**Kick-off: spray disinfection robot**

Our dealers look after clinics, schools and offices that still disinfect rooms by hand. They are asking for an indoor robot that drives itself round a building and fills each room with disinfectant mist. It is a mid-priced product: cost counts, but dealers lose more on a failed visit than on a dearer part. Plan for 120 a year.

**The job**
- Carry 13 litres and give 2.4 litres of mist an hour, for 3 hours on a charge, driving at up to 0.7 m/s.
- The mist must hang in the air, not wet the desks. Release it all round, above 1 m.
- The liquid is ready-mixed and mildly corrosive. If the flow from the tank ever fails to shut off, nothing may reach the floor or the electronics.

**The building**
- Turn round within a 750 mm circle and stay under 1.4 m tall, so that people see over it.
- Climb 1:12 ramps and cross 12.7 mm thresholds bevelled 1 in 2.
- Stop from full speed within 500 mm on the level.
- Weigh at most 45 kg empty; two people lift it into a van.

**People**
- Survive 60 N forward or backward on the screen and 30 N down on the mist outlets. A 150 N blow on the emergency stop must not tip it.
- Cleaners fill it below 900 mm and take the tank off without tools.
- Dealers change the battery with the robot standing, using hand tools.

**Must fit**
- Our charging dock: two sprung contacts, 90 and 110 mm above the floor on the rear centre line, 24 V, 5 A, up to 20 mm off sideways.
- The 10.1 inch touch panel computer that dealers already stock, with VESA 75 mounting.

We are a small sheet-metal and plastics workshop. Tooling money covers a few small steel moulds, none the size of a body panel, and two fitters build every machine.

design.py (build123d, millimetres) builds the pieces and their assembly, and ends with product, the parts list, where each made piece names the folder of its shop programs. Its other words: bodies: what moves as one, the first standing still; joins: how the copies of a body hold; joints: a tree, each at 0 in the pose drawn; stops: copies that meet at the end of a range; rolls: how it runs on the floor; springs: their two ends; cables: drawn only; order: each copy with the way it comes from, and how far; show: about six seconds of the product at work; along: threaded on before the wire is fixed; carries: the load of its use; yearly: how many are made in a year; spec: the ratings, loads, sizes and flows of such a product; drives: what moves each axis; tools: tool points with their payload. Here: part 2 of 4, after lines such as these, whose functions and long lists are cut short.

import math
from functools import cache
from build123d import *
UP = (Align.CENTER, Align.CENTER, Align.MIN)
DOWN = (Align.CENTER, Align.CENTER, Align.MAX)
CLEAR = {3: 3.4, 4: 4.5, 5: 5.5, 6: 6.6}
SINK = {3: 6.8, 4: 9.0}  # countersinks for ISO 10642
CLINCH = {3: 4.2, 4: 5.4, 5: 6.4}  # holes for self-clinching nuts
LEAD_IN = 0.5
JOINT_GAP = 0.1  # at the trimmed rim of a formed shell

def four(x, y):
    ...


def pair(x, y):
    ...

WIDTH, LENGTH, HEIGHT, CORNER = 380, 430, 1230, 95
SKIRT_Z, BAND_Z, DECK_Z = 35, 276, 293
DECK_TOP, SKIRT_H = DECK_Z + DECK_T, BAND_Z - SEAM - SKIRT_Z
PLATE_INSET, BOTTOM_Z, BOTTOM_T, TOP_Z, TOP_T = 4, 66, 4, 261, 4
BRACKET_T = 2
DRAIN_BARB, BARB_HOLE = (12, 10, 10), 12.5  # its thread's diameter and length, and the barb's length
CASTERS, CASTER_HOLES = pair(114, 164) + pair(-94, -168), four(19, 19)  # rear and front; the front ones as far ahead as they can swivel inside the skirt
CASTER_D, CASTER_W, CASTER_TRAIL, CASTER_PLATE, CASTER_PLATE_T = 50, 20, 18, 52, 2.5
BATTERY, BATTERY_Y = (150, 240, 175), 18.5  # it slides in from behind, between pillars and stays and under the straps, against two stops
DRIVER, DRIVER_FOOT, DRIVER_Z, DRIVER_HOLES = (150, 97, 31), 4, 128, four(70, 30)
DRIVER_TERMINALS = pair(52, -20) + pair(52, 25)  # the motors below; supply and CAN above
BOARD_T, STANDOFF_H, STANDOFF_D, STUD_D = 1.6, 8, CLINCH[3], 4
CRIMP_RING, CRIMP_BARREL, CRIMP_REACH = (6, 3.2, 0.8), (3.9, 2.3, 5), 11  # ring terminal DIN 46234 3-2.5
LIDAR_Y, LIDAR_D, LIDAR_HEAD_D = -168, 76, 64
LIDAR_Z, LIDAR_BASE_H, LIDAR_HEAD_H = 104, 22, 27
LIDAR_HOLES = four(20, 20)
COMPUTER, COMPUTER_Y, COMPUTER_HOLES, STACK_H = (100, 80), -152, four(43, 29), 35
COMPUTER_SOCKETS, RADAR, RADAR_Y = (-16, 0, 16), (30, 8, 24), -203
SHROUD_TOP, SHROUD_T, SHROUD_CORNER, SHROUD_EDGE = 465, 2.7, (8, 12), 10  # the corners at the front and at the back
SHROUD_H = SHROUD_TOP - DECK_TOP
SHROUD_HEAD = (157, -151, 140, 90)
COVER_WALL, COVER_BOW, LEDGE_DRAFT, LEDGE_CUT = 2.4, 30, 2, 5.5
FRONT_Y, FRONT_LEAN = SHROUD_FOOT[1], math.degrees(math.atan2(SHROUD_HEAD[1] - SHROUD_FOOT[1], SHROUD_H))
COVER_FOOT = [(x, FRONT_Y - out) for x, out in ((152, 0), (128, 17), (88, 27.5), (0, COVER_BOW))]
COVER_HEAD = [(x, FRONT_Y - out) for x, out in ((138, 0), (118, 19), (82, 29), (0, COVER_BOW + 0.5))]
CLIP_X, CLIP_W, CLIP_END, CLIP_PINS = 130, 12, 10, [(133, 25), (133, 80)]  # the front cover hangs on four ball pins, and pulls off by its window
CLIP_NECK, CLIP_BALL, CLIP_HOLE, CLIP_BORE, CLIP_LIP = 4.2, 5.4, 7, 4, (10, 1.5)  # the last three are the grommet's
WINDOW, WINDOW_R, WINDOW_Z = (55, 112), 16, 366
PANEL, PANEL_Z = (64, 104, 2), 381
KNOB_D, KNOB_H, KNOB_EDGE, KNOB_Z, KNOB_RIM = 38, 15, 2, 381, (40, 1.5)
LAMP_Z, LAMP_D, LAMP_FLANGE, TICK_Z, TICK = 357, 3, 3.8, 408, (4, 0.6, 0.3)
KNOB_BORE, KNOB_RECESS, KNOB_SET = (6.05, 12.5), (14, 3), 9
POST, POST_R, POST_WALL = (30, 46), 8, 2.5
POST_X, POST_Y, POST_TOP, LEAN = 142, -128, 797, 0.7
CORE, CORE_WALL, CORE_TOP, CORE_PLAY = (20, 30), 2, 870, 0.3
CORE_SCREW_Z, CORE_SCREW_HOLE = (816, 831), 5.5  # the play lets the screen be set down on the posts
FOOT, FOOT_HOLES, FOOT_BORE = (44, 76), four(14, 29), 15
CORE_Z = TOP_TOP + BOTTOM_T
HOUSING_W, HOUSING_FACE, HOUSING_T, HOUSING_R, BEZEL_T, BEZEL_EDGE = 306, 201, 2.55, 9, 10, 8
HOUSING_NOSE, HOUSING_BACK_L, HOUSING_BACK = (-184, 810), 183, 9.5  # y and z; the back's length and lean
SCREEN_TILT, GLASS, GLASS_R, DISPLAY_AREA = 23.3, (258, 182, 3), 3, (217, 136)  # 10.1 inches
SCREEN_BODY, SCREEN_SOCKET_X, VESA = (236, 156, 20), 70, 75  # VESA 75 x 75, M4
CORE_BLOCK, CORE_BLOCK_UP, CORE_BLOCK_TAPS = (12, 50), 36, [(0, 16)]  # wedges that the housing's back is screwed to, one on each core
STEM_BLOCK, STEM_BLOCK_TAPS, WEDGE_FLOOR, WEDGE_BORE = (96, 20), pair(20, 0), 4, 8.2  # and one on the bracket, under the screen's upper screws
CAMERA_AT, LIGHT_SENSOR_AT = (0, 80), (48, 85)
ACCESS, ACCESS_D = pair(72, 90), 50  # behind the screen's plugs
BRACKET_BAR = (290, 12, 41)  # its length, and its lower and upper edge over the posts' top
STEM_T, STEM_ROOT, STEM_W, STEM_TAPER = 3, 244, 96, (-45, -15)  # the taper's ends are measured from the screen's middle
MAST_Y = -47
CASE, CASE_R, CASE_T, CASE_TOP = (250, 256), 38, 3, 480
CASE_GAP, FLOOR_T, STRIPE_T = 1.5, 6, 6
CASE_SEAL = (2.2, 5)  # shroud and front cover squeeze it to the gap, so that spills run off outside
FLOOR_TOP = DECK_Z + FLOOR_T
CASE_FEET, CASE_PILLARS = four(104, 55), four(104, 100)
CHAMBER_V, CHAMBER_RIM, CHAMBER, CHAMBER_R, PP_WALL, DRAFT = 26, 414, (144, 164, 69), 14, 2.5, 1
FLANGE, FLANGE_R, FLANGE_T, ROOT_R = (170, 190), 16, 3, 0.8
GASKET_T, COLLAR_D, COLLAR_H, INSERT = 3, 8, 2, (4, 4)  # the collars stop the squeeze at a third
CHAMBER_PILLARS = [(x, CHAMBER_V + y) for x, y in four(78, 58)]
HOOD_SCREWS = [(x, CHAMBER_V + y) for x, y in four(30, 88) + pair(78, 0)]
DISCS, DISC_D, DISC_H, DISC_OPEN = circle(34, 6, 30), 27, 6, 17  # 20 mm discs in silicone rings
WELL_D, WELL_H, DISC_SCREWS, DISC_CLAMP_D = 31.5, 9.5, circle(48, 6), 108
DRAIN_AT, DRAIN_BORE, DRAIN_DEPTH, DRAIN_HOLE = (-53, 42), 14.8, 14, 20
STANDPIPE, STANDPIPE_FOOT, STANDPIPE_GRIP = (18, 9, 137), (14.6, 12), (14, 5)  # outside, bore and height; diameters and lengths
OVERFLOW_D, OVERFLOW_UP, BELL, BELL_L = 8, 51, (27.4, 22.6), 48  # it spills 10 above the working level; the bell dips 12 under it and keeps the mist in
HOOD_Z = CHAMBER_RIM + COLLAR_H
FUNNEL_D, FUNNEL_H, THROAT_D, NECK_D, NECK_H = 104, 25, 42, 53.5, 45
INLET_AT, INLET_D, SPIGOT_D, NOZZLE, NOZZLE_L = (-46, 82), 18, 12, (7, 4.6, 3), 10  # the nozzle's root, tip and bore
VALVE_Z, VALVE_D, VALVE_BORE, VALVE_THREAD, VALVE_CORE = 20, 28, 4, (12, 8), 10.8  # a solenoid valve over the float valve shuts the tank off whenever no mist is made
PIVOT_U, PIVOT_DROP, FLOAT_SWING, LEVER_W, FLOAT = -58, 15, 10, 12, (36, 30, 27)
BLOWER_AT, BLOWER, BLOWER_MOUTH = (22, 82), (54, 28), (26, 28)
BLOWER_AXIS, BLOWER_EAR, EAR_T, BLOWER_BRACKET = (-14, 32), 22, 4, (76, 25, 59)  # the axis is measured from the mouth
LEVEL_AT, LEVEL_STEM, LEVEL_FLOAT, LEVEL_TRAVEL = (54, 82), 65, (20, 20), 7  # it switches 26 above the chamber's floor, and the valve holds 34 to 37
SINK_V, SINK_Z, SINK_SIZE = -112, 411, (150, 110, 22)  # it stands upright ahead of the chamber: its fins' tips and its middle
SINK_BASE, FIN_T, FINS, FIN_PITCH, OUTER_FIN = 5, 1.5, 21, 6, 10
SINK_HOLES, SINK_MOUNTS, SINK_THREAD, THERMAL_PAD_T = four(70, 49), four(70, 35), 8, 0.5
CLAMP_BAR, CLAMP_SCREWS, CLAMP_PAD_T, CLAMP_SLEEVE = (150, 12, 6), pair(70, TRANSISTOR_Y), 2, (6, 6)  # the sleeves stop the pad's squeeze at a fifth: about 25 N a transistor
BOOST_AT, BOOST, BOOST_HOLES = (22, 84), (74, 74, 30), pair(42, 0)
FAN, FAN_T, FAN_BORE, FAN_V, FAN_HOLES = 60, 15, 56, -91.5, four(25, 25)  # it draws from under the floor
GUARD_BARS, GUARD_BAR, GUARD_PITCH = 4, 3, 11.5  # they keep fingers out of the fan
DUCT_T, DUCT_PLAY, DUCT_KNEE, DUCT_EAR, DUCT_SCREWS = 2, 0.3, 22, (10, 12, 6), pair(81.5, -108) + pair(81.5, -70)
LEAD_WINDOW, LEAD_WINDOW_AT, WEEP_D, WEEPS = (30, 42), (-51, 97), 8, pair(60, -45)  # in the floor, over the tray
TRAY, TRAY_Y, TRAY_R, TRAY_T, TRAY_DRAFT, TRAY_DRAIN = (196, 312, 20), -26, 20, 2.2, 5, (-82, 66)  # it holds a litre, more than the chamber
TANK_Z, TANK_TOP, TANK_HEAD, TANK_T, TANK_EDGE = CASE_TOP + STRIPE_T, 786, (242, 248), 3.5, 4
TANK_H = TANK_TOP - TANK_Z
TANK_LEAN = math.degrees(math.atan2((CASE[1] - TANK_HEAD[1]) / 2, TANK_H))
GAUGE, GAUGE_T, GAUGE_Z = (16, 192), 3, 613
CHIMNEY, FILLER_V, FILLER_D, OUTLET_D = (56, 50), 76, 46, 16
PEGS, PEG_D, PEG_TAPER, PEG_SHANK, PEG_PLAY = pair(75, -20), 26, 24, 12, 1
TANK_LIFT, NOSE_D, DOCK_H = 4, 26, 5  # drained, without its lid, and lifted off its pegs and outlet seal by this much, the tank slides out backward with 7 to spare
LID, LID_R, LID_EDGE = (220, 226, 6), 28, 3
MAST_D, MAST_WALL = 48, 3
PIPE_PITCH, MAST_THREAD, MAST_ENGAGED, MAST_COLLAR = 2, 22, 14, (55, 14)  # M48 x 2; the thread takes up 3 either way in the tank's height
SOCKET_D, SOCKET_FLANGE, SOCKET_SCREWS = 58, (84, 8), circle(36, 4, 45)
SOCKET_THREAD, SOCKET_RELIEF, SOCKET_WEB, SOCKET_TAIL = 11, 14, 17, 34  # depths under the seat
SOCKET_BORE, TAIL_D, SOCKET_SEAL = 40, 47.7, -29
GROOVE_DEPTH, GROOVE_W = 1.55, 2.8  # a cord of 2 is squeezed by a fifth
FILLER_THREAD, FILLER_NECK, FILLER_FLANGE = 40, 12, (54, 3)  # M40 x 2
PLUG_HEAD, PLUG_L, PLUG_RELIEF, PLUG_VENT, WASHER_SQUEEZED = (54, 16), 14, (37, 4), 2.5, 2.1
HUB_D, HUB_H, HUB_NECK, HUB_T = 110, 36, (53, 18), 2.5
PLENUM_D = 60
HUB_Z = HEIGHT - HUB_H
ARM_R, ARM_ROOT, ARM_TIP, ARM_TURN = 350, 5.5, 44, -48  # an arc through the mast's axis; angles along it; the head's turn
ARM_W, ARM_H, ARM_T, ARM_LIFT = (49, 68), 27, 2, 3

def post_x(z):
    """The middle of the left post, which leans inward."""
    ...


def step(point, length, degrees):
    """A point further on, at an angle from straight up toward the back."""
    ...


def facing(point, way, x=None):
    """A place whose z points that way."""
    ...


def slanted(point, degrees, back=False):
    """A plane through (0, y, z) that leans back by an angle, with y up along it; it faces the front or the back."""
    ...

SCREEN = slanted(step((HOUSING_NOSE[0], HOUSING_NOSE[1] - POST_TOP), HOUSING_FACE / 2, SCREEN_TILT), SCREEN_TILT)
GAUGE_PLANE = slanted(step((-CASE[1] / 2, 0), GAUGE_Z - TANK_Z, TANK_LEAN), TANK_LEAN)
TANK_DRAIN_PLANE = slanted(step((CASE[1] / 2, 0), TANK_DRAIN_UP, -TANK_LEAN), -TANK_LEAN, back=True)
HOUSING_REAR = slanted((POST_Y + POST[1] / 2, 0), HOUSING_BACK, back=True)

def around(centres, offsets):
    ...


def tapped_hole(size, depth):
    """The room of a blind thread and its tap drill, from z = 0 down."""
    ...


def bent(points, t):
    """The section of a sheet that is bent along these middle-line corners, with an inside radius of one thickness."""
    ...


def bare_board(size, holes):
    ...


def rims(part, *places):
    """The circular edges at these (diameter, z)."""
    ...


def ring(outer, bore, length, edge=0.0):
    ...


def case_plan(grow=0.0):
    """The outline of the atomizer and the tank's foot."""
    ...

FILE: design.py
def bowed(points, wall):
    """Half a bowed outline, moved inward by a wall and mirrored."""
    curve = Edge.make_spline([Vector(x, y) for x, y in points + [(-x, y) for x, y in points[-2::-1]]])
    return [curve @ (k / 12) + (curve % (k / 12)).cross(Vector(0, 0, wall)) for k in range(13)]


@cache
def cover_body(wall=0.0, below=0.0, behind=6.0):
    """The front cover as a solid, or the room inside a wall; it runs on behind the shroud's face."""
    with BuildPart(mode=Mode.PRIVATE) as body:
        for z in (-below - 3, SHROUD_H + 3):
            points = [(x0 + (x1 - x0) * z / SHROUD_H, y0 + (y1 - y0) * z / SHROUD_H) for (x0, y0), (x1, y1) in zip(COVER_FOOT, COVER_HEAD)]
            with BuildSketch(Plane.XY.offset(z)):
                with BuildLine():
                    front = Spline(*bowed(points, wall))
                    ends = front @ 1, front @ 0
                    Polyline(ends[0], (ends[0].X - behind / 2, ends[0].Y + behind), (ends[1].X + behind / 2, ends[1].Y + behind), ends[1])
                make_face()
        loft(ruled=True)
        split(bisect_by=slanted((COVER_HEAD[0][1], SHROUD_H - wall), 90 - LEDGE_DRAFT), keep=Keep.BOTTOM)
        split(bisect_by=slanted((COVER_HEAD[0][1], -below - 1), 90 + LEDGE_DRAFT))
    return body.part


LEDGE_Y = MAST_Y + FRONT_Y - SHROUD_HEAD[1]


def make_front_cover():  # drawn upright; it leans back with the shroud's face
    with BuildPart() as cover:
        add(cover_body(0, 1))
        add(cover_body(COVER_WALL, 3, 8), mode=Mode.SUBTRACT)
        split(bisect_by=Plane.XY)
        split(bisect_by=Plane.XZ.offset(JOINT_GAP - FRONT_Y))
        with BuildSketch(Plane.XY.offset(SHROUD_H - LEDGE_CUT)):
            with Locations((0, LEDGE_Y)):
                add(case_plan(CASE_GAP))
        extrude(amount=SHROUD_H, mode=Mode.SUBTRACT)
        with BuildSketch(Plane.XZ):
            with Locations((0, WINDOW_Z - DECK_TOP)):
                RectangleRounded(*WINDOW, WINDOW_R)
        extrude(amount=LENGTH / 2, mode=Mode.SUBTRACT)
    return cover.part


def cover_clip(side):
    """A rail that is bonded inside the front cover, with two ball pins for the shroud's grommets."""
    (_, low), (_, high), lip = *CLIP_PINS, CLIP_LIP[1]
    ball = SHROUD_T + lip + math.sqrt(CLIP_BALL ** 2 - CLIP_BORE ** 2) / 2
    with BuildPart() as clip:
        with Locations((side * CLIP_X, FRONT_Y - lip - COVER_BOW / 2, (low + high) / 2)):
            Box(CLIP_W, COVER_BOW, high - low + 2 * CLIP_END)
        add(cover_body(COVER_WALL + JOINT_GAP, 3, 8), mode=Mode.INTERSECT)
        with Locations(*[facing((side * x, FRONT_Y + ball, z), (0, -1, 0)) for x, z in CLIP_PINS]):
            Cylinder(CLIP_NECK / 2, ball + lip, align=UP)
            Sphere(CLIP_BALL / 2)
    return clip.part


def make_left_cover_clip():
    return cover_clip(1)


def make_right_cover_clip():
    return cover_clip(-1)


def post_section():
    """A hollow profile whose four ribs slide on the core."""
    with BuildSketch() as section:
        RectangleRounded(*POST, POST_R)
        RectangleRounded(POST[0] - 2 * POST_WALL, POST[1] - 2 * POST_WALL, POST_R - POST_WALL, mode=Mode.SUBTRACT)
        with Locations(*pair((POST[0] + CORE[0]) / 4, 0)):
            Rectangle((POST[0] - CORE[0]) / 2 - 2 * CORE_PLAY, 2)
        with Locations((0, (POST[1] + CORE[1]) / 4), (0, -(POST[1] + CORE[1]) / 4)):
            Rectangle(2, (POST[1] - CORE[1]) / 2 - 2 * CORE_PLAY)
    return section.sketch


def level(z):
    """A plane that lies level once the post leans."""
    return Plane.XY.rotated((0, LEAN, 0)).move(Location((0, 0, z)))


POST_L = (POST_TOP - SHROUD_TOP) / math.cos(math.radians(LEAN))
CORE_L = CORE_TOP - CORE_Z


def make_post():  # a sleeve on its core, between shroud and screen housing
    with BuildPart() as post:
        with BuildSketch(Plane.XY.offset(-1)):
            add(post_section())
        extrude(amount=POST_L + 2)
        split(bisect_by=level(0))
        split(bisect_by=level(POST_L), keep=Keep.BOTTOM)
    return post.part


def make_post_core():
    with BuildPart() as core:
        with BuildSketch(Plane.XY.offset(-1)):
            RectangleRounded(*CORE, 2 * CORE_WALL)
            RectangleRounded(CORE[0] - 2 * CORE_WALL, CORE[1] - 2 * CORE_WALL, CORE_WALL, mode=Mode.SUBTRACT)
        extrude(amount=CORE_L + 1)
        split(bisect_by=level(0))
        with Locations(*[Location((0, 0, z - CORE_Z), (90, 0, 0)) for z in CORE_SCREW_Z]):
            Hole(CORE_SCREW_HOLE / 2)
    return core.part


def make_post_foot():
    with BuildPart() as foot:
        with BuildSketch():
            RectangleRounded(*FOOT, 6)
            Circle(FOOT_BORE / 2, mode=Mode.SUBTRACT)
            with Locations(*FOOT_HOLES):
                Circle(CLEAR[5] / 2, mode=Mode.SUBTRACT)
        extrude(amount=BOTTOM_T)
    return foot.part


def behind_glass(y, z):
    """A point of the side view, measured from the posts' top, as height along the glass and distance out of it."""
    return tuple(SCREEN.to_local_coords(Vector(0, y, z)))[1:]


@cache
def housing_body(wall=0.0):
    """The screen housing as a solid, or the room inside a wall; it runs on through the bezel to the glass at z = 0."""
    heel = (POST_Y + POST[1] / 2, 0)
    chin, back = behind_glass(POST_Y - POST[1] / 2, 0), behind_glass(*step(heel, HOUSING_BACK_L, HOUSING_BACK))
    nose, brow = ((rim + (rim - u) * BEZEL_T / (-BEZEL_T - w), 0) for rim, (u, w) in ((-HOUSING_FACE / 2, chin), (HOUSING_FACE / 2, back)))
    with BuildPart(mode=Mode.PRIVATE) as body:
        with BuildSketch(Plane.YZ) as profile:
            Polygon(nose, chin, behind_glass(*heel), back, brow, align=None)
            fillet(profile.vertices().sort_by(Axis.X)[-2], HOUSING_R + 1)
            if wall:
                offset(amount=-wall, kind=Kind.INTERSECTION)
        extrude(amount=HOUSING_W, both=True)
        for side in (1, -1):
            split(bisect_by=Plane((side * (HOUSING_W / 2 - wall), 0, -BEZEL_T), z_dir=(-side, 0, math.tan(math.radians(DRAFT)))))
        sides = [e for e in body.edges() if abs(e.center().X) > HOUSING_W / 4 and e.center().Z < -wall - 0.1]
        fillet([e for e in sides if SCREEN.from_local_coords(e.center()).Z > wall + 0.1], HOUSING_R - wall)
    return body.part


CORE_HOLE, CORE_HOLES = (CORE[0] + 2.5, CORE[1] + 2, 3.5), pair(post_x(POST_TOP) - 0.3, POST_Y)
CORE_SCREWS = [(x, z - POST_TOP) for z in CORE_SCREW_Z for x, _ in pair(post_x(z), 0)]
DRIVER_HOLE = 9
SCREEN_DEPTH, CORE_FRONT, CORE_BACK = GLASS[2] + SCREEN_BODY[2], POST_Y - CORE[1] / 2, POST_Y + CORE[1] / 2
HOUSING_INSIDE, STEM_BACK = HOUSING_REAR.offset(-HOUSING_T - 0.05), SCREEN.offset(-SCREEN_DEPTH - STEM_T)
CORE_BLOCK_X, CORE_BLOCK_TOP = post_x(sum(CORE_SCREW_Z) / 2), HOUSING_INSIDE.from_local_coords((0, CORE_BLOCK_UP))
STEM_BLOCK_FOOT = STEM_BACK.from_local_coords((0, VESA / 2))
STEM_BLOCK_TOP = HOUSING_INSIDE.intersect(Axis(STEM_BLOCK_FOOT, SCREEN.z_dir))
WEDGES = {  # section, thickness in the middle, slope, screw holes and threads
    "core_block": (CORE_BLOCK, CORE_BLOCK_TOP.Y - CORE_BACK, HOUSING_BACK, [(0, z - POST_TOP - CORE_BLOCK_TOP.Z) for z in CORE_SCREW_Z], CORE_BLOCK_TAPS),
    "stem_block": (STEM_BLOCK, (STEM_BLOCK_TOP - STEM_BLOCK_FOOT).length, HOUSING_BACK - SCREEN_TILT, pair(VESA / 2, 0), STEM_BLOCK_TAPS),
}
HOUSING_SCREWS = around(pair(CORE_BLOCK_X, CORE_BLOCK_UP), CORE_BLOCK_TAPS) + around([(0, HOUSING_INSIDE.to_local_coords(STEM_BLOCK_TOP).Y)], STEM_BLOCK_TAPS)
REAR_HOLES = [(CLEAR[4], HOUSING_SCREWS), (ACCESS_D, ACCESS)]
HOUSING_HOLES = [(DRIVER_HOLE, four(VESA / 2, VESA / 2)), (4, [(10 * i, 62 + 10 * j) for i in range(-4, 5) for j in range(2)])]  # for the driver, and vents


def make_screen_housing():
    with BuildPart() as housing:
        add(housing_body())
        add(housing_body(HOUSING_T), mode=Mode.SUBTRACT)
        split(bisect_by=Plane.XY.offset(-BEZEL_T - JOINT_GAP), keep=Keep.BOTTOM)
        with BuildSketch(Plane(SCREEN.location.inverse())):
            with Locations(*CORE_HOLES):
                RectangleRounded(*CORE_HOLE)
        extrude(amount=HOUSING_T + 2, both=True, mode=Mode.SUBTRACT)
        for d, places in HOUSING_HOLES:
            with Locations(*places):
                Hole(d / 2)
        with Locations(SCREEN.location.inverse()):  # for the four screws that free the screen unit from the cores
            with Locations(*[facing((x, POST_Y, z), (0, 1, 0)) for x, z in CORE_SCREWS]):
                Cylinder(DRIVER_HOLE / 2, POST[1], align=UP, mode=Mode.SUBTRACT)
        with Locations(SCREEN.location.inverse() * HOUSING_REAR.location):
            for d, places in REAR_HOLES:
                with Locations(*places):
                    Cylinder(d / 2, 4 * HOUSING_T, mode=Mode.SUBTRACT)
    return housing.part


def bevel(thick, slope):
    """The face of a wedge that the housing lies on."""
    return Plane(Location((0, 0, thick), (slope, 0, 0)))


def wedge(section, thick, slope, screws, taps):
    """A block that sunk screws clamp on the frame, tapped square to its bevel for the housing."""
    with BuildPart() as block:
        Box(*section, 2 * thick, align=UP)
        split(bisect_by=bevel(thick, slope), keep=Keep.BOTTOM)
        with Locations(*[(x, y, 2 * thick) for x, y in screws]):
            CounterBoreHole(CLEAR[4] / 2, WEDGE_BORE / 2, 2 * thick - WEDGE_FLOOR)
        with Locations(bevel(thick, slope)), Locations(*taps):
            Hole(4 / 2)
    return block.part


def make_core_block():
    return wedge(*WEDGES["core_block"])


def make_stem_block():
    return wedge(*WEDGES["stem_block"])


GLASS_SEAT, SCREEN_OPENING = (GLASS[0] + 0.6, GLASS[1] + 0.6, GLASS_R + 0.3), (SCREEN_BODY[0] + 4, SCREEN_BODY[1] + 4, 5)


def make_bezel():  # bonded on the housing and filled
    with BuildPart() as bezel:
        with BuildSketch():
            RectangleRounded(HOUSING_W, HOUSING_FACE, HOUSING_R)
            RectangleRounded(*SCREEN_OPENING, mode=Mode.SUBTRACT)
        extrude(amount=-BEZEL_T)
        fillet(bezel.faces().sort_by(Axis.Z)[-1].outer_wire().edges(), BEZEL_EDGE)
        with BuildSketch():
            RectangleRounded(*GLASS_SEAT)
        extrude(amount=-GLASS[2], mode=Mode.SUBTRACT)
    return bezel.part


BRACKET_MIDDLE = SCREEN.offset(-SCREEN_DEPTH - STEM_T / 2).origin
BRACKET_KNEE = (CORE_FRONT - STEM_T / 2, BRACKET_MIDDLE.Z - (BRACKET_MIDDLE.Y - CORE_FRONT + STEM_T / 2) / math.tan(math.radians(SCREEN_TILT)))


def make_screen_bracket():  # a bar across the cores whose stem leans back behind the screen
    with BuildPart() as bracket:
        with BuildSketch(Plane.YZ):
            add(bent([(BRACKET_KNEE[0], BRACKET_BAR[1]), BRACKET_KNEE, step((BRACKET_MIDDLE.Y, BRACKET_MIDDLE.Z), STEM_W / 2, SCREEN_TILT)], STEM_T))
        extrude(amount=BRACKET_BAR[0] / 2, both=True)
        with Locations(*[(x, POST_Y, BRACKET_BAR[2]) for x, _ in pair((STEM_ROOT + WIDTH) / 2, 0)]):
            Box(WIDTH, WIDTH, WIDTH, align=UP, mode=Mode.SUBTRACT)
        with BuildSketch(SCREEN.offset(-SCREEN_DEPTH)):
            Polygon((STEM_ROOT / 2, STEM_TAPER[0]), (STEM_ROOT / 2, STEM_W), (STEM_W / 2, STEM_W), (STEM_W / 2, STEM_TAPER[1]), align=None)
            mirror(about=Plane.YZ)
        extrude(amount=-STEM_T, mode=Mode.SUBTRACT)
        with Locations(*[Location((x, CORE_FRONT, z), (90, 0, 0)) for x, z in CORE_SCREWS]):
            Hole(CLINCH[4] / 2)
        with Locations(SCREEN), Locations(*four(VESA / 2, VESA / 2)):
            Hole(CLEAR[4] / 2)
    return bracket.part

# ======================================================================== Atomizer

def tray_body(wall=0.0, above=0.0):
    """The drip tray as a solid, or the room inside a wall; it may run on above the rim."""
    with BuildPart(mode=Mode.PRIVATE) as body:
        for z in (wall, TRAY[2] + above):
            inset = wall + (TRAY[2] - z) * math.tan(math.radians(TRAY_DRAFT))
            with BuildSketch(Plane.XY.offset(z)):
                RectangleRounded(TRAY[0] - 2 * inset, TRAY[1] - 2 * inset, TRAY_R - inset)
        loft(ruled=True)
        fillet(body.edges().group_by(Axis.Z)[0], 5 - wall)
    return body.part


def make_drip_tray():  # taped down, so that its only hole is the drain
    with BuildPart() as tray:
        add(tray_body())
        add(tray_body(TRAY_T, 1), mode=Mode.SUBTRACT)
        with Locations(TRAY_DRAIN):
            Hole(BARB_HOLE / 2)
    return tray.part


CASE_VENT, POT_HOLE, POT_PEG, PEG_HOLE, LAMP_HOLE = (40, 6), 7.5, 7.8, 3, LAMP_FLANGE + 0.4
CASE_VENTS = [p for k in range(5) for p in pair(44 + 10 * k, 435)] + [(BOOST_AT[0] + 10 * k, 332) for k in range(-3, 4)]  # x and z in the back wall


def make_case():
    with BuildPart() as case:
        extrude(case_plan(), amount=CASE_TOP - DECK_Z)
        extrude(case_plan(-CASE_T), amount=CASE_TOP - DECK_Z, mode=Mode.SUBTRACT)
        with BuildSketch(Plane.XZ):
            with Locations((0, KNOB_Z - DECK_Z)):
                Circle(POT_HOLE / 2)
            with Locations((POT_PEG, KNOB_Z - DECK_Z)):  # keeps the potentiometer from turning
                Circle(PEG_HOLE / 2)
            with Locations((0, LAMP_Z - DECK_Z)):
                Circle(LAMP_HOLE / 2)
        extrude(amount=CASE[1], mode=Mode.SUBTRACT)
        with BuildSketch(Plane.XZ):  # the cooling air leaves over the hood and past the converter
            with Locations(*[(x, z - DECK_Z) for x, z in CASE_VENTS]):
                SlotOverall(*CASE_VENT, rotation=90)
        extrude(amount=-CASE[1], mode=Mode.SUBTRACT)
    return case.part


def make_case_seal():  # drawn before it is squeezed
    with BuildPart() as seal:
        extrude(case_plan(CASE_SEAL[0]), amount=CASE_SEAL[1])
        extrude(case_plan(), amount=CASE_SEAL[1], mode=Mode.SUBTRACT)
    return seal.part


BOOST_SCREWS, FAN_SCREWS = around([BOOST_AT], BOOST_HOLES), around([(0, FAN_V)], FAN_HOLES)
FLOOR_TAPS = BOOST_SCREWS + FAN_SCREWS + DUCT_SCREWS  # M3


def make_case_floor():
    with BuildPart() as floor:
        with BuildSketch():
            add(case_plan(-CASE_T - 0.15))
            for d, places in ((CLEAR[4], CASE_FEET + CASE_PILLARS + CHAMBER_PILLARS), (3, FLOOR_TAPS), (DRAIN_HOLE, [DRAIN_AT]), (WEEP_D, WEEPS)):
                with Locations(*places):
                    Circle(d / 2, mode=Mode.SUBTRACT)
            with Locations((0, FAN_V)):
                Circle(FAN_BORE / 2, mode=Mode.SUBTRACT)
                with GridLocations(GUARD_PITCH, 0, GUARD_BARS, 1):
                    Rectangle(GUARD_BAR, FAN)
            with Locations(LEAD_WINDOW_AT):
                RectangleRounded(*LEAD_WINDOW, 5, mode=Mode.SUBTRACT)
        extrude(amount=FLOOR_T)
    return floor.part


SEAT_SCREWS = CASE_PILLARS + SOCKET_SCREWS


def make_tank_seat():
    """The plate that the tank stands on; its edge is the grey stripe."""
    with BuildPart() as seat:
        extrude(case_plan(), amount=STRIPE_T)
        for d, places in ((SOCKET_D + 0.4, [(0, 0)]), (NOSE_D + 4, [INLET_AT]), (PEG_SHANK + 0.2, PEGS), (40, [DRAIN_AT])):  # the last lets fingers to the standpipe
            with Locations(*places):
                Hole(d / 2)
        with Locations(*[(x, y, STRIPE_T) for x, y in SEAT_SCREWS]):
            CounterSinkHole(CLEAR[4] / 2, SINK[4] / 2, counter_sink_angle=90)
    return seat.part


PEG_TIP = PEG_D - 2 * TANK_LIFT * math.tan(math.radians(PEG_TAPER))


def make_tank_peg():  # z = 0 on the seat; it stands in a dimple of the tank
    with BuildPart() as peg:
        Cone(PEG_D / 2, PEG_TIP / 2, TANK_LIFT, align=UP)
        Cylinder(PEG_SHANK / 2, STRIPE_T, align=DOWN)
        chamfer(rims(peg, (PEG_SHANK, -STRIPE_T)), LEAD_IN)
    return peg.part


def sink_section():
    """From the fins' tips to the base along x; the outer two are thick enough for the screws."""
    wide, _, high = SINK_SIZE
    with BuildSketch() as section:
        with Locations((high - SINK_BASE / 2, 0)):
            Rectangle(SINK_BASE, wide)
        with Locations((high / 2, 0)):
            with GridLocations(1, FIN_PITCH, 1, FINS):
                Rectangle(high, FIN_T)
            with GridLocations(1, wide - OUTER_FIN, 1, 2):
                Rectangle(high, OUTER_FIN)
    return section.sketch


def make_heat_sink():  # z = 0 at the fins' tips
    with BuildPart() as sink:
        with BuildSketch(Plane.ZX):
            add(sink_section())
        extrude(amount=SINK_SIZE[1] / 2, both=True)
        with Locations(*[Location((x, y, SINK_SIZE[2])) for x, y in SINK_HOLES + CLAMP_SCREWS], *[Location((x, y, 0), (180, 0, 0)) for x, y in SINK_MOUNTS]):
            add(tapped_hole(3, SINK_THREAD), mode=Mode.SUBTRACT)
    return sink.part


def clamp_strip(thick, holes):
    with BuildPart() as strip:
        Box(*CLAMP_BAR[:2], thick, align=UP)
        with Locations(*[(x, 0) for x, _ in CLAMP_SCREWS]):
            Hole(holes / 2)
    return strip.part


def make_transistor_clamp():  # it presses the six transistors, and the board under them, on the heat sink
    return clamp_strip(CLAMP_BAR[2], CLEAR[3])


def make_clamp_pad():  # 30 Shore A; it hangs on the sleeves, and is drawn before it is squeezed
    return clamp_strip(CLAMP_PAD_T, CLAMP_SLEEVE[0] + 0.1)


def make_air_duct():  # it covers the fan, carries the heat sink and leads all the air through its fins
    t, half = DUCT_T, SINK_SIZE[0] / 2 + DUCT_PLAY
    front, back, base = FAN_V - FAN / 2 - 0.5, FAN_V + FAN / 2 + 0.5, SINK_V + SINK_SIZE[2]
    foot, head = (SINK_Z - FLOOR_TOP + s * SINK_SIZE[1] / 2 for s in (-1, 1))
    with BuildPart() as duct:
        with BuildSketch(Plane.YZ):
            Polygon((front - t, 0), (back + t, 0), (back + t, DUCT_KNEE), (base, foot), (base, head), (SINK_V - t, head), (SINK_V - t, foot), (front - t, DUCT_KNEE), align=None)
        extrude(amount=half + t, both=True)
        with Locations(*DUCT_SCREWS):
            Box(*DUCT_EAR, align=UP)
            Hole(CLEAR[3] / 2)
        with BuildSketch(Plane.YZ):
            Polygon((front, 0), (back, 0), (back, DUCT_KNEE - t / 2), (base - t, foot - t / 2), (base - t, foot), (base, foot), (base, head), (SINK_V, head), (SINK_V, foot), (front, DUCT_KNEE), align=None)
        extrude(amount=half, both=True, mode=Mode.SUBTRACT)
        with Locations(*[Location((x, SINK_V, SINK_Z - FLOOR_TOP + z), (90, 0, 0)) for x, z in SINK_MOUNTS]):
            Cylinder(CLEAR[3] / 2, t, align=UP, mode=Mode.SUBTRACT)
        with Locations((-half, FAN_V)):  # for the fan's lead
            Box(4 * t, 6, 7, align=UP, mode=Mode.SUBTRACT)
    return duct.part


def drafted(d, z0, z1):
    """A round boss or pin of diameter d at z0 that narrows toward z1."""
    with BuildPart(mode=Mode.PRIVATE) as boss:
        with BuildSketch(Plane.XZ):
            tip = d / 2 - abs(z1 - z0) * math.tan(math.radians(DRAFT))
            Polygon((0, z0), (d / 2, z0), (tip, z1), (0, z1), align=None)
        revolve(axis=Axis.Z)
    return boss.part


def roots(part, z):
    """The edges where bosses and walls stand on the flat face at this level."""
    face = max((f for f in part.faces().filter_by(Plane.XY) if abs(f.center().Z - z) < 1e-3), key=lambda f: f.area)
    return [e for wire in face.inner_wires() if wire.length > math.pi * 5 for e in wire.edges()]


def chamber_body(inset, top=0.0):
    """The chamber's tub, or the room inside it, from the rim down."""
    with BuildPart(mode=Mode.PRIVATE) as tub:
        for z in (top, inset - CHAMBER[2] - PP_WALL):
            less = inset - z * math.tan(math.radians(DRAFT))
            with BuildSketch(Plane.XY.offset(z)):
                with Locations((0, CHAMBER_V)):
                    RectangleRounded(CHAMBER[0] - 2 * less, CHAMBER[1] - 2 * less, CHAMBER_R - less)
        loft(ruled=True)
        fillet(tub.edges().group_by(Axis.Z)[0], 2 * PP_WALL - inset)
    return tub.part


def flange_plan(at_pillars, between):
    """The flange with its two sizes of holes."""
    with BuildSketch() as plan:
        with Locations((0, CHAMBER_V)):
            RectangleRounded(*FLANGE, FLANGE_R)
        for d, places in ((at_pillars, CHAMBER_PILLARS), (between, HOOD_SCREWS)):
            with Locations(*places):
                Circle(d / 2, mode=Mode.SUBTRACT)
    return plan.sketch


TUB_BOTTOM = -CHAMBER[2] - PP_WALL
WELL_END = TUB_BOTTOM - WELL_H
DISC_SEAT = WELL_END + DISC_H - 0.8  # the clamp squeezes each ring by 0.8


def make_chamber():  # z = 0 at its rim
    with BuildPart() as chamber:
        add(chamber_body(0))
        extrude(flange_plan(CLEAR[4], INSERT[0]), amount=-FLANGE_T)
        for d, places in ((CLEAR[4], CHAMBER_PILLARS), (INSERT[0], HOOD_SCREWS)):
            with BuildSketch():
                with Locations(*places):
                    Circle(COLLAR_D / 2)
                    Circle(d / 2, mode=Mode.SUBTRACT)
            extrude(amount=COLLAR_H)
        with Locations(*DISCS):
            add(drafted(WELL_D, TUB_BOTTOM, WELL_END))
        with Locations(*DISC_SCREWS):
            add(drafted(6.5, TUB_BOTTOM, WELL_END))
        with Locations(DRAIN_AT):
            add(drafted(DRAIN_BORE + 2 * PP_WALL, TUB_BOTTOM, -CHAMBER[2] - DRAIN_DEPTH))
        fillet(roots(chamber, TUB_BOTTOM) + roots(chamber, -FLANGE_T), ROOT_R)
        add(chamber_body(PP_WALL, 1), mode=Mode.SUBTRACT)
        with Locations(*DISCS):
            add(drafted(DISC_D, -CHAMBER[2], DISC_SEAT + 2), mode=Mode.SUBTRACT)
            add(drafted(DISC_D + 0.3, WELL_END, DISC_SEAT), mode=Mode.SUBTRACT)
            Hole(DISC_OPEN / 2)
        with Locations(*DISC_SCREWS):
            add(drafted(2.4, WELL_END, TUB_BOTTOM), mode=Mode.SUBTRACT)
        with Locations((*DRAIN_AT, -CHAMBER[2])):
            CounterSinkHole(DRAIN_BORE / 2, DRAIN_BORE / 2 + 0.8, DRAIN_DEPTH, counter_sink_angle=60)
        circles = chamber.edges().filter_by(GeomType.CIRCLE)
        fillet([e for e in circles if e.radius > DISC_OPEN / 2 + 1 and abs(e.arc_center.Z - DISC_SEAT - 1) < 1.01] + rims(chamber, (COLLAR_D, 0)), ROOT_R)
    return chamber.part


STANDPIPE_GROOVE = (DRAIN_BORE - 2.4, 2.1, -STANDPIPE_FOOT[1] / 2)  # diameter, width and place, for a cord of 1.5
STANDPIPE_NECK = (*STANDPIPE_GRIP, STANDPIPE[2] - 6)


def make_standpipe():  # z = 0 on the chamber's floor; it is the overflow, and pulled out it drains the chamber into the tray
    d, bore, high = STANDPIPE
    with BuildPart() as pipe:
        Cylinder(d / 2, high, align=UP)
        Cylinder(STANDPIPE_FOOT[0] / 2, STANDPIPE_FOOT[1], align=DOWN)
        chamfer(rims(pipe, (STANDPIPE_FOOT[0], -STANDPIPE_FOOT[1])), LEAD_IN)
        Hole(bore / 2)
        for root, wide, z in (STANDPIPE_GROOVE, STANDPIPE_NECK):
            with BuildSketch(Plane.XY.offset(z)):
                Circle(d)
                Circle(root / 2, mode=Mode.SUBTRACT)
            extrude(amount=wide / 2, both=True, mode=Mode.SUBTRACT)
        with Locations(Location((0, 0, OVERFLOW_UP), (90, 0, 0))):
            Hole(OVERFLOW_D / 2)
    return pipe.part


def make_disc_clamp():
    with BuildPart() as clamp:
        with BuildSketch():
            Circle(DISC_CLAMP_D / 2)
            with Locations(*DISCS):
                Circle(DISC_OPEN / 2, mode=Mode.SUBTRACT)
            with Locations(*DISC_SCREWS):
                Circle(CLEAR[3] / 2, mode=Mode.SUBTRACT)
        extrude(amount=BRACKET_T)
    return clamp.part


def make_gasket():  # closed-cell silicone sponge, drawn before it is squeezed
    with BuildPart() as gasket:
        with BuildSketch():
            add(flange_plan(COLLAR_D + 0.4, COLLAR_D + 0.4))
            with Locations((0, CHAMBER_V)):
                RectangleRounded(CHAMBER[0] - 2 * PP_WALL, CHAMBER[1] - 2 * PP_WALL, CHAMBER_R - PP_WALL, mode=Mode.SUBTRACT)
        extrude(amount=GASKET_T)
    return gasket.part


INLET_TOP, VALVE_TAPPED = TANK_Z - TANK_LIFT - DOCK_H - HOOD_Z, VALVE_THREAD[1] + 1.5
HANGERS = [(PIVOT_U, INLET_AT[1] + s * (LEVER_W / 2 + 2.1)) for s in (1, -1)]
PIN_D, PIN_L, NECK_BORE = 3, 20, (47.9, 48.25)


def hood_moulding():  # a funnel that the discs' jets fall back from, its neck, air and liquid inlets, the standpipe's bell and the float's hangers
    with BuildPart() as hood:
        extrude(flange_plan(CLEAR[4], CLEAR[3]), amount=PP_WALL)
        with Locations((0, 0, PP_WALL)):
            Cone(FUNNEL_D / 2, NECK_D / 2, FUNNEL_H, align=UP)
        add(drafted(NECK_D, FUNNEL_H + PP_WALL, NECK_H))
        with Locations(INLET_AT):
            add(drafted(INLET_D, PP_WALL, VALVE_Z))
            Cone(NOZZLE[1] / 2, NOZZLE[0] / 2, NOZZLE_L, align=DOWN)
        with Locations(DRAIN_AT):
            add(drafted(BELL[0], 0, -BELL_L))
        for place in HANGERS:
            with BuildSketch():
                with Locations(place):
                    Rectangle(10, 3.2)
            extrude(amount=-PIVOT_DROP - 4, taper=DRAFT)
        fillet(roots(hood, PP_WALL) + roots(hood, 0), ROOT_R)
        Cone(FUNNEL_D / 2 - 1.5, NECK_D / 2 - 1.5, FUNNEL_H, align=UP, mode=Mode.SUBTRACT)
        Hole(THROAT_D / 2)
        with Locations((0, 0, FUNNEL_H + PP_WALL)):  # the mast socket's tail seals in here
            Cone(NECK_BORE[0] / 2, NECK_BORE[1] / 2, NECK_H - FUNNEL_H - PP_WALL, align=UP, mode=Mode.SUBTRACT)
        chamfer(rims(hood, (NECK_BORE[1], NECK_H)), 0.8)
        with Locations(DRAIN_AT):
            add(drafted(BELL[1], -BELL_L, 0), mode=Mode.SUBTRACT)
            Hole(STANDPIPE[0] / 2 + 0.3)
        with Locations(INLET_AT):
            add(drafted(VALVE_CORE, VALVE_Z, PP_WALL), mode=Mode.SUBTRACT)
            add(drafted(NOZZLE[2], -NOZZLE_L, PP_WALL), mode=Mode.SUBTRACT)
        with Locations((*BLOWER_AT, PP_WALL)):
            Box(BLOWER_MOUTH[0] - 4, BLOWER_MOUTH[1] - 4, PP_WALL, align=DOWN, mode=Mode.SUBTRACT)
        with Locations(LEVEL_AT):
            Hole(8.4 / 2)
    return hood.part


def make_hood():
    with BuildPart() as hood:
        add(hood_moulding())
        with Locations(Location((PIVOT_U, INLET_AT[1], -PIVOT_DROP), (90, 0, 0))):
            Cylinder((PIN_D - 0.1) / 2, 2 * PIN_L, mode=Mode.SUBTRACT)
        with Locations((*INLET_AT, VALVE_Z)):
            add(tapped_hole(VALVE_THREAD[0], VALVE_TAPPED), mode=Mode.SUBTRACT)
    return hood.part


PAD_U, PAD_Z, PAD_STEM, FLOAT_U = INLET_AT[0] - PIVOT_U, 2, 3, 46
LEVER_HOLES = [(PAD_STEM, PAD_U), (CLEAR[3], FLOAT_U)]


def make_float_lever():  # its heel meets the hood when the float has dropped
    swing, heel = math.radians(FLOAT_SWING), 8
    heel_top = (PIVOT_DROP - heel * math.sin(swing)) / math.cos(swing)
    with BuildPart() as lever:
        with BuildSketch(Plane.XZ) as profile:
            Polygon((-heel, -2 * PAD_Z), (PAD_U / 3, -2 * PAD_Z), (PAD_U / 2, -PAD_Z), (FLOAT_U + FLOAT[0] / 2, -PAD_Z), (FLOAT_U + FLOAT[0] / 2, PAD_Z),
                    (PAD_U / 2, PAD_Z), (3 - heel, heel_top), (-heel, heel_top), align=None)
            fillet([v for v in profile.vertices() if abs(v.X - PAD_U / 2) < 0.1], 3)
            Circle((PIN_D + 0.4) / 2, mode=Mode.SUBTRACT)
        extrude(amount=LEVER_W / 2, both=True)
        for d, u in LEVER_HOLES:
            with Locations((u, 0)):
                Hole(d / 2)
    return lever.part


BLOWER_EARS = [(BLOWER_AXIS[0] + s * BLOWER_EAR, BLOWER_AXIS[1] + s * BLOWER_EAR) for s in (1, -1)]
BLOWER_BACK = BLOWER_AT[1] + BLOWER[1] / 2
BRACKET_EARS, BRACKET_FEET = [(BLOWER_AT[0] + u, z) for u, z in BLOWER_EARS], [(u, v - BLOWER_BACK) for u, v in HOOD_SCREWS[:2]]


def make_blower_bracket():  # an angle under the hood's two rear screws
    half, (length, foot, high) = BRACKET_T / 2, BLOWER_BRACKET
    with BuildPart() as angle:
        with BuildSketch(Plane.YZ):
            add(bent([(foot, half), (half, half), (half, high)], BRACKET_T))
        extrude(amount=length / 2, both=True)
        with Locations(*BRACKET_FEET):
            Hole(CLEAR[3] / 2)
        with BuildSketch(Plane.XZ):
            with Locations(*BRACKET_EARS):
                Circle(CLINCH[4] / 2)
        extrude(amount=-BRACKET_T, mode=Mode.SUBTRACT)
    return angle.part


def make_panel():
    with BuildPart() as panel:
        with BuildSketch():
            RectangleRounded(*PANEL[:2], 2)
            with Locations((0, KNOB_Z - PANEL_Z)):
                Circle(POT_HOLE / 2, mode=Mode.SUBTRACT)
            with Locations((0, LAMP_Z - PANEL_Z)):
                Circle((LAMP_D + 0.1) / 2, mode=Mode.SUBTRACT)
        extrude(amount=PANEL[2])
        with Locations((0, TICK_Z - PANEL_Z, PANEL[2])):  # the knob's middle setting
            Box(*TICK, align=DOWN, mode=Mode.SUBTRACT)
    return panel.part


def make_knob():
    with BuildPart() as knob:
        Cylinder(KNOB_D / 2, KNOB_H, align=UP)
        fillet(knob.edges().group_by(Axis.Z)[-1], KNOB_EDGE)
        Cylinder(KNOB_RIM[0] / 2, KNOB_RIM[1], align=UP)
        for d, depth in (KNOB_BORE, KNOB_RECESS):  # for a 6 mm flatted shaft and its nut
            Cylinder(d / 2, depth, align=UP, mode=Mode.SUBTRACT)
        with Locations(Location((0, 0, KNOB_SET), (90, 0, 0))):  # set screw, from below
            Cylinder(3 / 2, KNOB_D, align=UP, mode=Mode.SUBTRACT)
    return knob.part


# ======================================================================== Tank, mast and head

def dimple(wall):
    taper, deep = math.radians(PEG_TAPER), TANK_LIFT + PEG_PLAY + wall
    mouth = PEG_D / 2 + PEG_PLAY + wall / math.cos(taper)
    with BuildPart(mode=Mode.PRIVATE) as room:
        Cone(mouth, mouth - deep * math.tan(taper), deep, align=UP)
        fillet(room.edges().group_by(Axis.Z)[-1], 2 + wall)
    return room.part


@cache
def tank_body(wall=0.0):
    """The tank as a solid round its chimney, or the room inside a wall."""
    with BuildPart(mode=Mode.PRIVATE) as body:
        for z in (wall, TANK_H - wall):
            size = [a + (b - a) * z / TANK_H - 2 * wall for a, b in zip(CASE, TANK_HEAD)]
            with BuildSketch(Plane.XY.offset(z)):
                RectangleRounded(*size, CASE_R - wall - (CASE[0] - TANK_HEAD[0]) / 2 * z / TANK_H)
        loft(ruled=True)
        Cone(CHIMNEY[0] / 2 + wall, CHIMNEY[1] / 2 + wall, TANK_H, align=UP, mode=Mode.SUBTRACT)
        levels = body.edges().group_by(Axis.Z)
        fillet(levels[0] + levels[-1], TANK_EDGE - wall)
        with Locations(*PEGS):
            add(dimple(wall), mode=Mode.SUBTRACT)
        if not wall:
            fillet(body.edges(Select.LAST).filter_by(GeomType.CIRCLE).group_by(Axis.Z)[0], 2)
    return body.part


def make_tank():
    with BuildPart() as tank:
        add(tank_body())
        add(tank_body(TANK_T), mode=Mode.SUBTRACT)
        with BuildSketch(GAUGE_PLANE.rotated((2 * TANK_LEAN, 0, 0))):  # square to the back, which it lies on to be cut
            SlotOverall(GAUGE[1], GAUGE[0], rotation=90)
        extrude(amount=3 * TANK_T, both=True, mode=Mode.SUBTRACT)
        with Locations((0, FILLER_V, TANK_H)):
            Hole(FILLER_D / 2, 2 * TANK_T)
        with Locations(INLET_AT, TANK_DRAIN_PLANE):
            Hole(OUTLET_D / 2, 2 * TANK_T)
    return tank.part


def make_level_window():
    with BuildPart() as window:
        with BuildSketch():
            SlotOverall(GAUGE[1] - 0.2, GAUGE[0] - 0.2, rotation=90)
        extrude(amount=GAUGE_T)
    return window.part


def make_lid():  # with the mast out, it slides off forward without being lifted
    notch = FILLER_FLANGE[0] + 2
    with BuildPart() as lid:
        with BuildSketch() as plan:
            RectangleRounded(*LID[:2], LID_R)
            with Locations((0, LID[1] / 2)):  # round the filler
                SlotCenterToCenter(LID[1] - 2 * FILLER_V, notch, rotation=90, mode=Mode.SUBTRACT)
            fillet([v for v in plan.vertices() if abs(v.X) < notch and v.Y > FILLER_V + 1], 2 * LID_EDGE)
        extrude(amount=LID[2])
        fillet(lid.edges().group_by(Axis.Z)[-1], LID_EDGE)
        Hole(MAST_D / 2 + 0.3)
    return lid.part


def make_filler_plug():  # z = 0 under its knurled head; vented
    with BuildPart() as plug:
        Cylinder(PLUG_HEAD[0] / 2, PLUG_HEAD[1], align=UP)
        Cylinder(PLUG_RELIEF[0] / 2, PLUG_RELIEF[1], align=DOWN)
        with Locations((0, 0, -PLUG_L)):
            Cylinder(FILLER_THREAD / 2, PLUG_L - PLUG_RELIEF[1], align=UP)
        chamfer(rims(plug, (FILLER_THREAD, -PLUG_L), PLUG_HEAD), 1)
        Hole(PLUG_VENT / 2)
    return plug.part


def make_plug_washer():  # it sits in the thread's relief; drawn before it is squeezed
    return ring(PLUG_HEAD[0] - 2, PLUG_RELIEF[0], GASKET_T)


MAST_Z = TANK_Z - MAST_ENGAGED
MAST_L = HUB_Z - MAST_Z
MAST_FIT, RELIEF_D = MAST_D + 0.2, MAST_D + 0.6  # the cemented bores; the run-out of the socket's thread


def make_mast_socket():  # z = 0 under the seat; the mast screws into it, and its tail seals in the hood
    with BuildPart() as socket:
        Cylinder(SOCKET_D / 2, STRIPE_T, align=UP)
        for d, depth in (SOCKET_FLANGE, (SOCKET_D, SOCKET_WEB), (TAIL_D, SOCKET_TAIL)):
            Cylinder(d / 2, depth, align=DOWN)
        chamfer(rims(socket, (SOCKET_D, STRIPE_T), (TAIL_D, -SOCKET_TAIL)), 1)
        with Locations((0, 0, STRIPE_T)):
            CounterBoreHole(SOCKET_BORE / 2, MAST_D / 2, STRIPE_T + SOCKET_THREAD)
        with Locations((0, 0, -SOCKET_RELIEF)):
            Cylinder(RELIEF_D / 2, SOCKET_RELIEF - SOCKET_THREAD, align=UP, mode=Mode.SUBTRACT)
        with BuildSketch(Plane.XY.offset(SOCKET_SEAL)):
            Circle(SOCKET_D / 2)
            Circle(MAST_D / 2 - GROOVE_DEPTH, mode=Mode.SUBTRACT)
        extrude(amount=GROOVE_W / 2, both=True, mode=Mode.SUBTRACT)
        with Locations(*SOCKET_SCREWS):
            Hole(4 / 2)
    return socket.part


def make_mast():  # it runs down through the tank, and the head turns it in and out by hand
    with BuildPart() as mast:
        Cylinder(MAST_D / 2, MAST_L, align=UP)
        chamfer(rims(mast, (MAST_D, 0)), 1)
        Hole(MAST_D / 2 - MAST_WALL)
    return mast.part


def make_mast_collar():  # it clamps lid and tank down on the seat
    return ring(MAST_COLLAR[0], MAST_FIT, MAST_COLLAR[1])


def on_arm(angle, out):
    """A point beside the arm's middle line, which leaves the mast toward -y and curves toward +x."""
    a = math.radians(angle)
    return ARM_R - (ARM_R + out) * math.cos(a), -(ARM_R + out) * math.sin(a)


def arm_plan(grow=0.0, start=ARM_ROOT, end=ARM_TIP):
    """The arm from above, widening toward its outlet."""
    angles = (start, (start + end) / 2, end)
    halves = [(ARM_W[0] + (ARM_W[1] - ARM_W[0]) * (a - ARM_ROOT) / (ARM_TIP - ARM_ROOT)) / 2 + grow for a in angles]
    outer, inner = ([on_arm(a, s * h) for a, h in zip(angles, halves)] for s in (1, -1))
    with BuildSketch() as plan:
        with BuildLine():
            ThreePointArc(*outer)
            Line(outer[2], inner[2])
            ThreePointArc(*inner[::-1])
            Line(inner[0], outer[0])
        make_face()
    return plan.sketch


ARM_DRAFT = 0.4  # on each wall, over its height


def arm_body(wall=0.0, past=0.0):
    """The arm's trough as a solid, or the room inside a wall, which runs past its ends and rim."""
    with BuildPart(mode=Mode.PRIVATE) as body:
        for z, grow in ((wall, -ARM_DRAFT), (ARM_H - ARM_T + past, 0)):
            short = -grow / ARM_R * 180 / math.pi
            with BuildSketch(Plane.XY.offset(z)):
                add(arm_plan(grow - wall, ARM_ROOT - past + short, ARM_TIP + past - short))
        loft(ruled=True)
    return body.part


def make_arm():
    with BuildPart() as trough:
        add(arm_body())
        add(arm_body(ARM_T, 0.2), mode=Mode.SUBTRACT)
    return trough.part


def make_arm_cap():  # cemented on the trough
    with BuildPart() as cap:
        extrude(arm_plan(), amount=ARM_T, dir=(0, 0, 1))
    return cap.part


def make_hub():  # its paint seals the sintered nylon; arms and mast are set in with epoxy
    with BuildPart() as hub:
        Cylinder(HUB_D / 2, HUB_H, align=UP)
        fillet(hub.edges().filter_by(GeomType.CIRCLE), 2)
        Cylinder(HUB_NECK[0] / 2, HUB_NECK[1], align=DOWN)
        Cylinder(MAST_FIT / 2, HUB_NECK[1], align=DOWN, mode=Mode.SUBTRACT)
        Cylinder(MAST_D / 2 - MAST_WALL, HUB_H - HUB_T, align=UP, mode=Mode.SUBTRACT)
        with Locations((0, 0, ARM_LIFT + ARM_T)):
            Cylinder(PLENUM_D / 2, HUB_H - HUB_T - ARM_LIFT - ARM_T, align=UP, mode=Mode.SUBTRACT)
        for lift, height, plan in ((ARM_LIFT, ARM_H + 0.2, arm_plan(0.2, ARM_ROOT, 12)), (ARM_LIFT + ARM_T, ARM_H - 2 * ARM_T, arm_plan(-ARM_T, 3, 12))):
            for k in range(4):
                extrude(Location((0, 0, lift), (0, 0, 90 * k)) * plan, amount=height, dir=(0, 0, 1), mode=Mode.SUBTRACT)
        chamfer(rims(hub, (MAST_FIT, -HUB_NECK[1])), 0.8)
    return hub.part


# ======================================================================== Bought parts

HEADS = {  # diameter and height
    "ISO4762": {4: (7, 4), 5: (8.5, 5)},
    "ISO7380": {4: (7.6, 2.2), 5: (9.5, 2.75), 6: (10.5, 3.3)},
    "ISO7045": {3: (5.6, 2.4)},
    "TAPPING": {2.9: (5.5, 2.4)},
    "ISO10642": {3: (6.72, 1.86), 4: (8.96, 2.48)},
}


@cache
def screw(name):
    """A standard screw, such as ISO4762 M4x16, with its shank along -z."""
    standard, size = name.split()
    d, length = map(float, size.lstrip("M").split("x"))
    head, high = HEADS.get(standard, {}).get(d, (d, 0))
    with BuildPart() as part:
        Cylinder(d / 2, length, align=DOWN)
        if standard == "ISO10642":
            Cone(d / 2, head / 2, high, align=DOWN)
        elif high:
            Cylinder(head / 2, high, align=UP)
            fillet(part.edges().group_by(Axis.Z)[-1], 0.1 * d if standard == "ISO4762" else 0.75 * high)
        with BuildSketch(Plane.XY.offset(0 if standard == "ISO10642" else high)):
            RegularPolygon(0.3 * d, 6, major_radius=False)
        extrude(amount=-0.4 * d, mode=Mode.SUBTRACT)
    return part.part


@cache
def nut(d, flats, high):
    with BuildPart() as part:
        with BuildSketch():
            RegularPolygon(flats / 2, 6, major_radius=False)
            Circle(d / 2, mode=Mode.SUBTRACT)
        extrude(amount=high)
    return part.part


@cache
def lock_nut(d):
    """ISO 10511, with its nylon collar."""
    flats, hexagon, high = {3: (5.5, 2.4, 4), 4: (7, 3.2, 5)}[d]
    with BuildPart() as part:
        add(nut(d, flats, hexagon))
        Cylinder(0.47 * flats, high, align=UP)
        Hole(d / 2)
    return part.part


@cache
def clinch_nut(d):
    """It stands on z = 0, with its shank down in the sheet."""
    body, high = {3: (6.3, 1.5), 4: (7.9, 2), 5: (8.7, 2)}[d]
    return stack((CLINCH[d], -0.9, 0), (body, 0, high), bore=d)


def make_ring_terminal():  # its barrel points along x
    with BuildPart() as part:
        with BuildSketch():
            Circle(CRIMP_RING[0] / 2)
            Rectangle(CRIMP_REACH, CRIMP_BARREL[0], align=(Align.MIN, Align.CENTER))
            Circle(CRIMP_RING[1] / 2, mode=Mode.SUBTRACT)
        extrude(amount=CRIMP_RING[2])
        with BuildSketch(Plane.YZ.offset(CRIMP_REACH)), Locations((0, CRIMP_BARREL[0] / 2)):
            Circle(CRIMP_BARREL[0] / 2)
            Rectangle(CRIMP_BARREL[0], CRIMP_BARREL[0] / 2, align=(Align.CENTER, Align.MAX))
            Circle(CRIMP_BARREL[1] / 2, mode=Mode.SUBTRACT)
        extrude(amount=-CRIMP_BARREL[2])
    return part.part


def o_ring(bore, cord):
    with BuildPart() as part:
        Torus((bore + cord) / 2, cord / 2)
    return part.part


def stack(*steps, bore=0):
    """Round steps (diameter, from, to) along z."""
    with BuildPart() as part:
        for d, z0, z1 in steps:
            with Locations((0, 0, z0)):
                Cylinder(d / 2, z1 - z0, align=UP)
        if bore:
            Hole(bore / 2)
    return part.part


def slab(length, width, high, corner=1.0):
    with BuildPart() as part:
        with BuildSketch():
            RectangleRounded(length, width, corner)
        extrude(amount=high)
    return part.part


def make_caster_plate():  # z = 0 under the bottom plate
    with BuildPart() as plate:
        with BuildSketch():
            RectangleRounded(CASTER_PLATE, CASTER_PLATE, 5)
            with Locations(*CASTER_HOLES):
                Circle(CLEAR[5] / 2, mode=Mode.SUBTRACT)
        extrude(amount=-CASTER_PLATE_T)
        Cylinder(17, 6, align=DOWN)
        Cylinder(5, 11.2, align=DOWN)
        with Locations((0, 0, -11.2)):
            Cylinder(8, 2, align=DOWN)
    return plate.part


CASTER_DROP = BOTTOM_Z - CASTER_D / 2


def make_caster_fork():
    with BuildPart() as fork:
        with Locations((0, 0, -6.1)):
            Cylinder(18, 5, align=DOWN)
            Hole(5.05, 6)
        for side in (1, -1):
            with BuildSketch(Plane.YZ.offset(side * (CASTER_W / 2 + 0.2))):
                Polygon((-13, -10), (CASTER_TRAIL - 7, -CASTER_DROP - 6), (CASTER_TRAIL + 7, -CASTER_DROP - 6), (CASTER_TRAIL + 7, -CASTER_DROP + 8), (13, -10), align=None)
            extrude(amount=side * 2, dir=(1, 0, 0))
        with Locations(Location((0, CASTER_TRAIL, -CASTER_DROP), (0, 90, 0))):
            Cylinder(3, CASTER_W + 8)
    return fork.part

def make_caster_wheel():
    with BuildPart() as wheel:
        Cylinder(CASTER_D / 2, CASTER_W)
        fillet(wheel.edges().filter_by(GeomType.CIRCLE), 5)
        Hole(3.05)
    return wheel.part


def make_battery():
    with BuildPart() as pack:
        Box(*BATTERY, align=UP)
        fillet(pack.edges().filter_by(Axis.Z), 6)
        with Locations((BATTERY[0] / 2, 100, 130)):  # keyed power socket
            Box(16, 22, 12)
        with Locations((BATTERY[0] / 2, 100, 100)):  # data socket
            Box(16, 12, 8)
        with Locations(*[(0, s * (BATTERY[1] / 2 - 16), BATTERY[2]) for s in (1, -1)]):  # finger grips
            Box(80, 16, 25, align=DOWN, mode=Mode.SUBTRACT)
        with Locations((0, BATTERY[1] / 2 - 12, 70)):  # and one to draw it out by
            Box(80, 24, 25, align=DOWN, mode=Mode.SUBTRACT)
            Box(80, 16, 15, align=UP, mode=Mode.SUBTRACT)
    return pack.part


def make_wheel_driver():
    with BuildPart() as driver:
        Box(DRIVER[0], DRIVER[1], DRIVER_FOOT, align=UP)
        Box(DRIVER[0] - 22, DRIVER[1], DRIVER[2] - 10, align=UP)
        with Locations((0, 0, DRIVER[2] - 10)):
            with GridLocations(8, 1, 9, 1):
                Box(2, DRIVER[1] - 24, 10, align=UP)
            with Locations(*DRIVER_TERMINALS):
                Box(12, 30, 10, align=UP)
        with Locations(*DRIVER_HOLES):
            Hole(CLEAR[3] / 2)
    return driver.part


def make_computer():
    with BuildPart() as computer:
        add(bare_board(COMPUTER, COMPUTER_HOLES))
        with Locations((0, -5, BOARD_T)):
            Box(58, 40, 8, align=UP)
            with GridLocations(6, 1, 10, 1):
                Box(1.5, 40, 24, align=UP)
        with Locations(*[(x, y, BOARD_T) for v in COMPUTER_SOCKETS for x, y in pair(COMPUTER[0] / 2 - 8, v)]):
            Box(16, 14, 14, align=UP)
    return computer.part


def make_stack_pillar():
    with BuildPart() as pillar:
        with BuildSketch():
            RegularPolygon(2.4, 6, major_radius=False)
        extrude(amount=STACK_H)
        Cylinder(1.5, 6, align=DOWN)
        with Locations((0, 0, STACK_H)):
            Hole(1.5, 7)
    return pillar.part


def make_lidar_base():
    with BuildPart() as base:
        Cylinder(LIDAR_D / 2, LIDAR_BASE_H, align=UP)
        fillet(base.edges().group_by(Axis.Z)[-1], 3)
        with Locations((0, 0, LIDAR_BASE_H)):
            Hole(10.05, 12)
        with Locations(*LIDAR_HOLES):
            Cylinder(1.5, 6, align=UP, mode=Mode.SUBTRACT)
    return base.part


def make_lidar_head():
    with BuildPart() as head:
        Cylinder(LIDAR_HEAD_D / 2, LIDAR_HEAD_H, align=UP)
        fillet(head.edges().group_by(Axis.Z)[-1], 4)
        Cylinder(10, 12.4, align=DOWN)
        with BuildSketch(Plane.XZ.offset(LIDAR_HEAD_D / 2 - 6)):  # laser and receiver
            with Locations(*pair(11, 10)):
                Circle(6)
        extrude(amount=8, mode=Mode.SUBTRACT)
    return head.part


def make_screen():  # z = 0 on the glass
    with BuildPart() as screen:
        Box(*GLASS, align=DOWN)
        fillet(screen.edges().filter_by(Axis.Z), GLASS_R)
        Box(*SCREEN_BODY[:2], SCREEN_DEPTH, align=DOWN)
        Box(*DISPLAY_AREA, GLASS[2], align=DOWN, mode=Mode.SUBTRACT)
        for d, place in ((4, CAMERA_AT), (2, LIGHT_SENSOR_AT)):
            with Locations(place):
                Hole(d / 2, 0.6)
        with Locations(*[(x, y, -SCREEN_DEPTH) for x, y in four(VESA / 2, VESA / 2)]):
            Cylinder(2, 8, align=UP, mode=Mode.SUBTRACT)
        with Locations(*[(x, y, -SCREEN_DEPTH) for x, y in pair(SCREEN_SOCKET_X, 0)]):  # network and supply sockets
            Box(10, 20, 4, align=DOWN)
    return screen.part


def make_display_module():
    with BuildPart() as module:
        Box(*DISPLAY_AREA, GLASS[2], align=DOWN)
    return module.part


def make_disc():  # a 20 mm piezo disc in its silicone ring
    with BuildPart() as disc:
        Cylinder(DISC_D / 2, DISC_H, align=UP)
        Cylinder(DISC_OPEN / 2, 2.3, align=UP, mode=Mode.SUBTRACT)
        with Locations((0, 0, DISC_H)):
            Hole(DISC_OPEN / 2, 2.3)
    return disc.part


def make_blower():  # z = 0 at its mouth
    centre = Location((BLOWER_AXIS[0], 0, BLOWER_AXIS[1]), (90, 0, 0))
    with BuildPart() as blower:
        with Locations(centre):
            Cylinder(BLOWER[0] / 2, BLOWER[1])
        with BuildSketch(Plane.XZ.offset(-BLOWER[1] / 2)):
            SlotCenterPoint(BLOWER_AXIS, BLOWER_EARS[0], 9)
            with Locations(*BLOWER_EARS):
                Circle(CLEAR[4] / 2, mode=Mode.SUBTRACT)
        extrude(amount=EAR_T)
        Box(*BLOWER_MOUTH, BLOWER_AXIS[1], align=UP)
        Box(BLOWER_MOUTH[0] - 4, BLOWER_MOUTH[1] - 4, 30, align=UP, mode=Mode.SUBTRACT)
        with Locations(centre), Locations((0, 0, 2 - BLOWER[1] / 2)):
            Cylinder(19, BLOWER[1], align=UP, mode=Mode.SUBTRACT)
            Cylinder(10, 18, align=UP)
            with PolarLocations(15, 12):
                Box(5, 1, 20, align=UP)
    return blower.part


def make_fan():
    with BuildPart() as fan:
        add(slab(FAN, FAN, FAN_T, 4))
        Hole(FAN_BORE / 2)
        Cylinder(12, FAN_T - 1, align=UP)
        with Locations((0, 0, FAN_T / 2)), PolarLocations(20, 7):
            Box(18, 12, 1, rotation=(35, 0, 0))
        with Locations(*FAN_HOLES):
            Hole(CLEAR[3] / 2)
    return fan.part
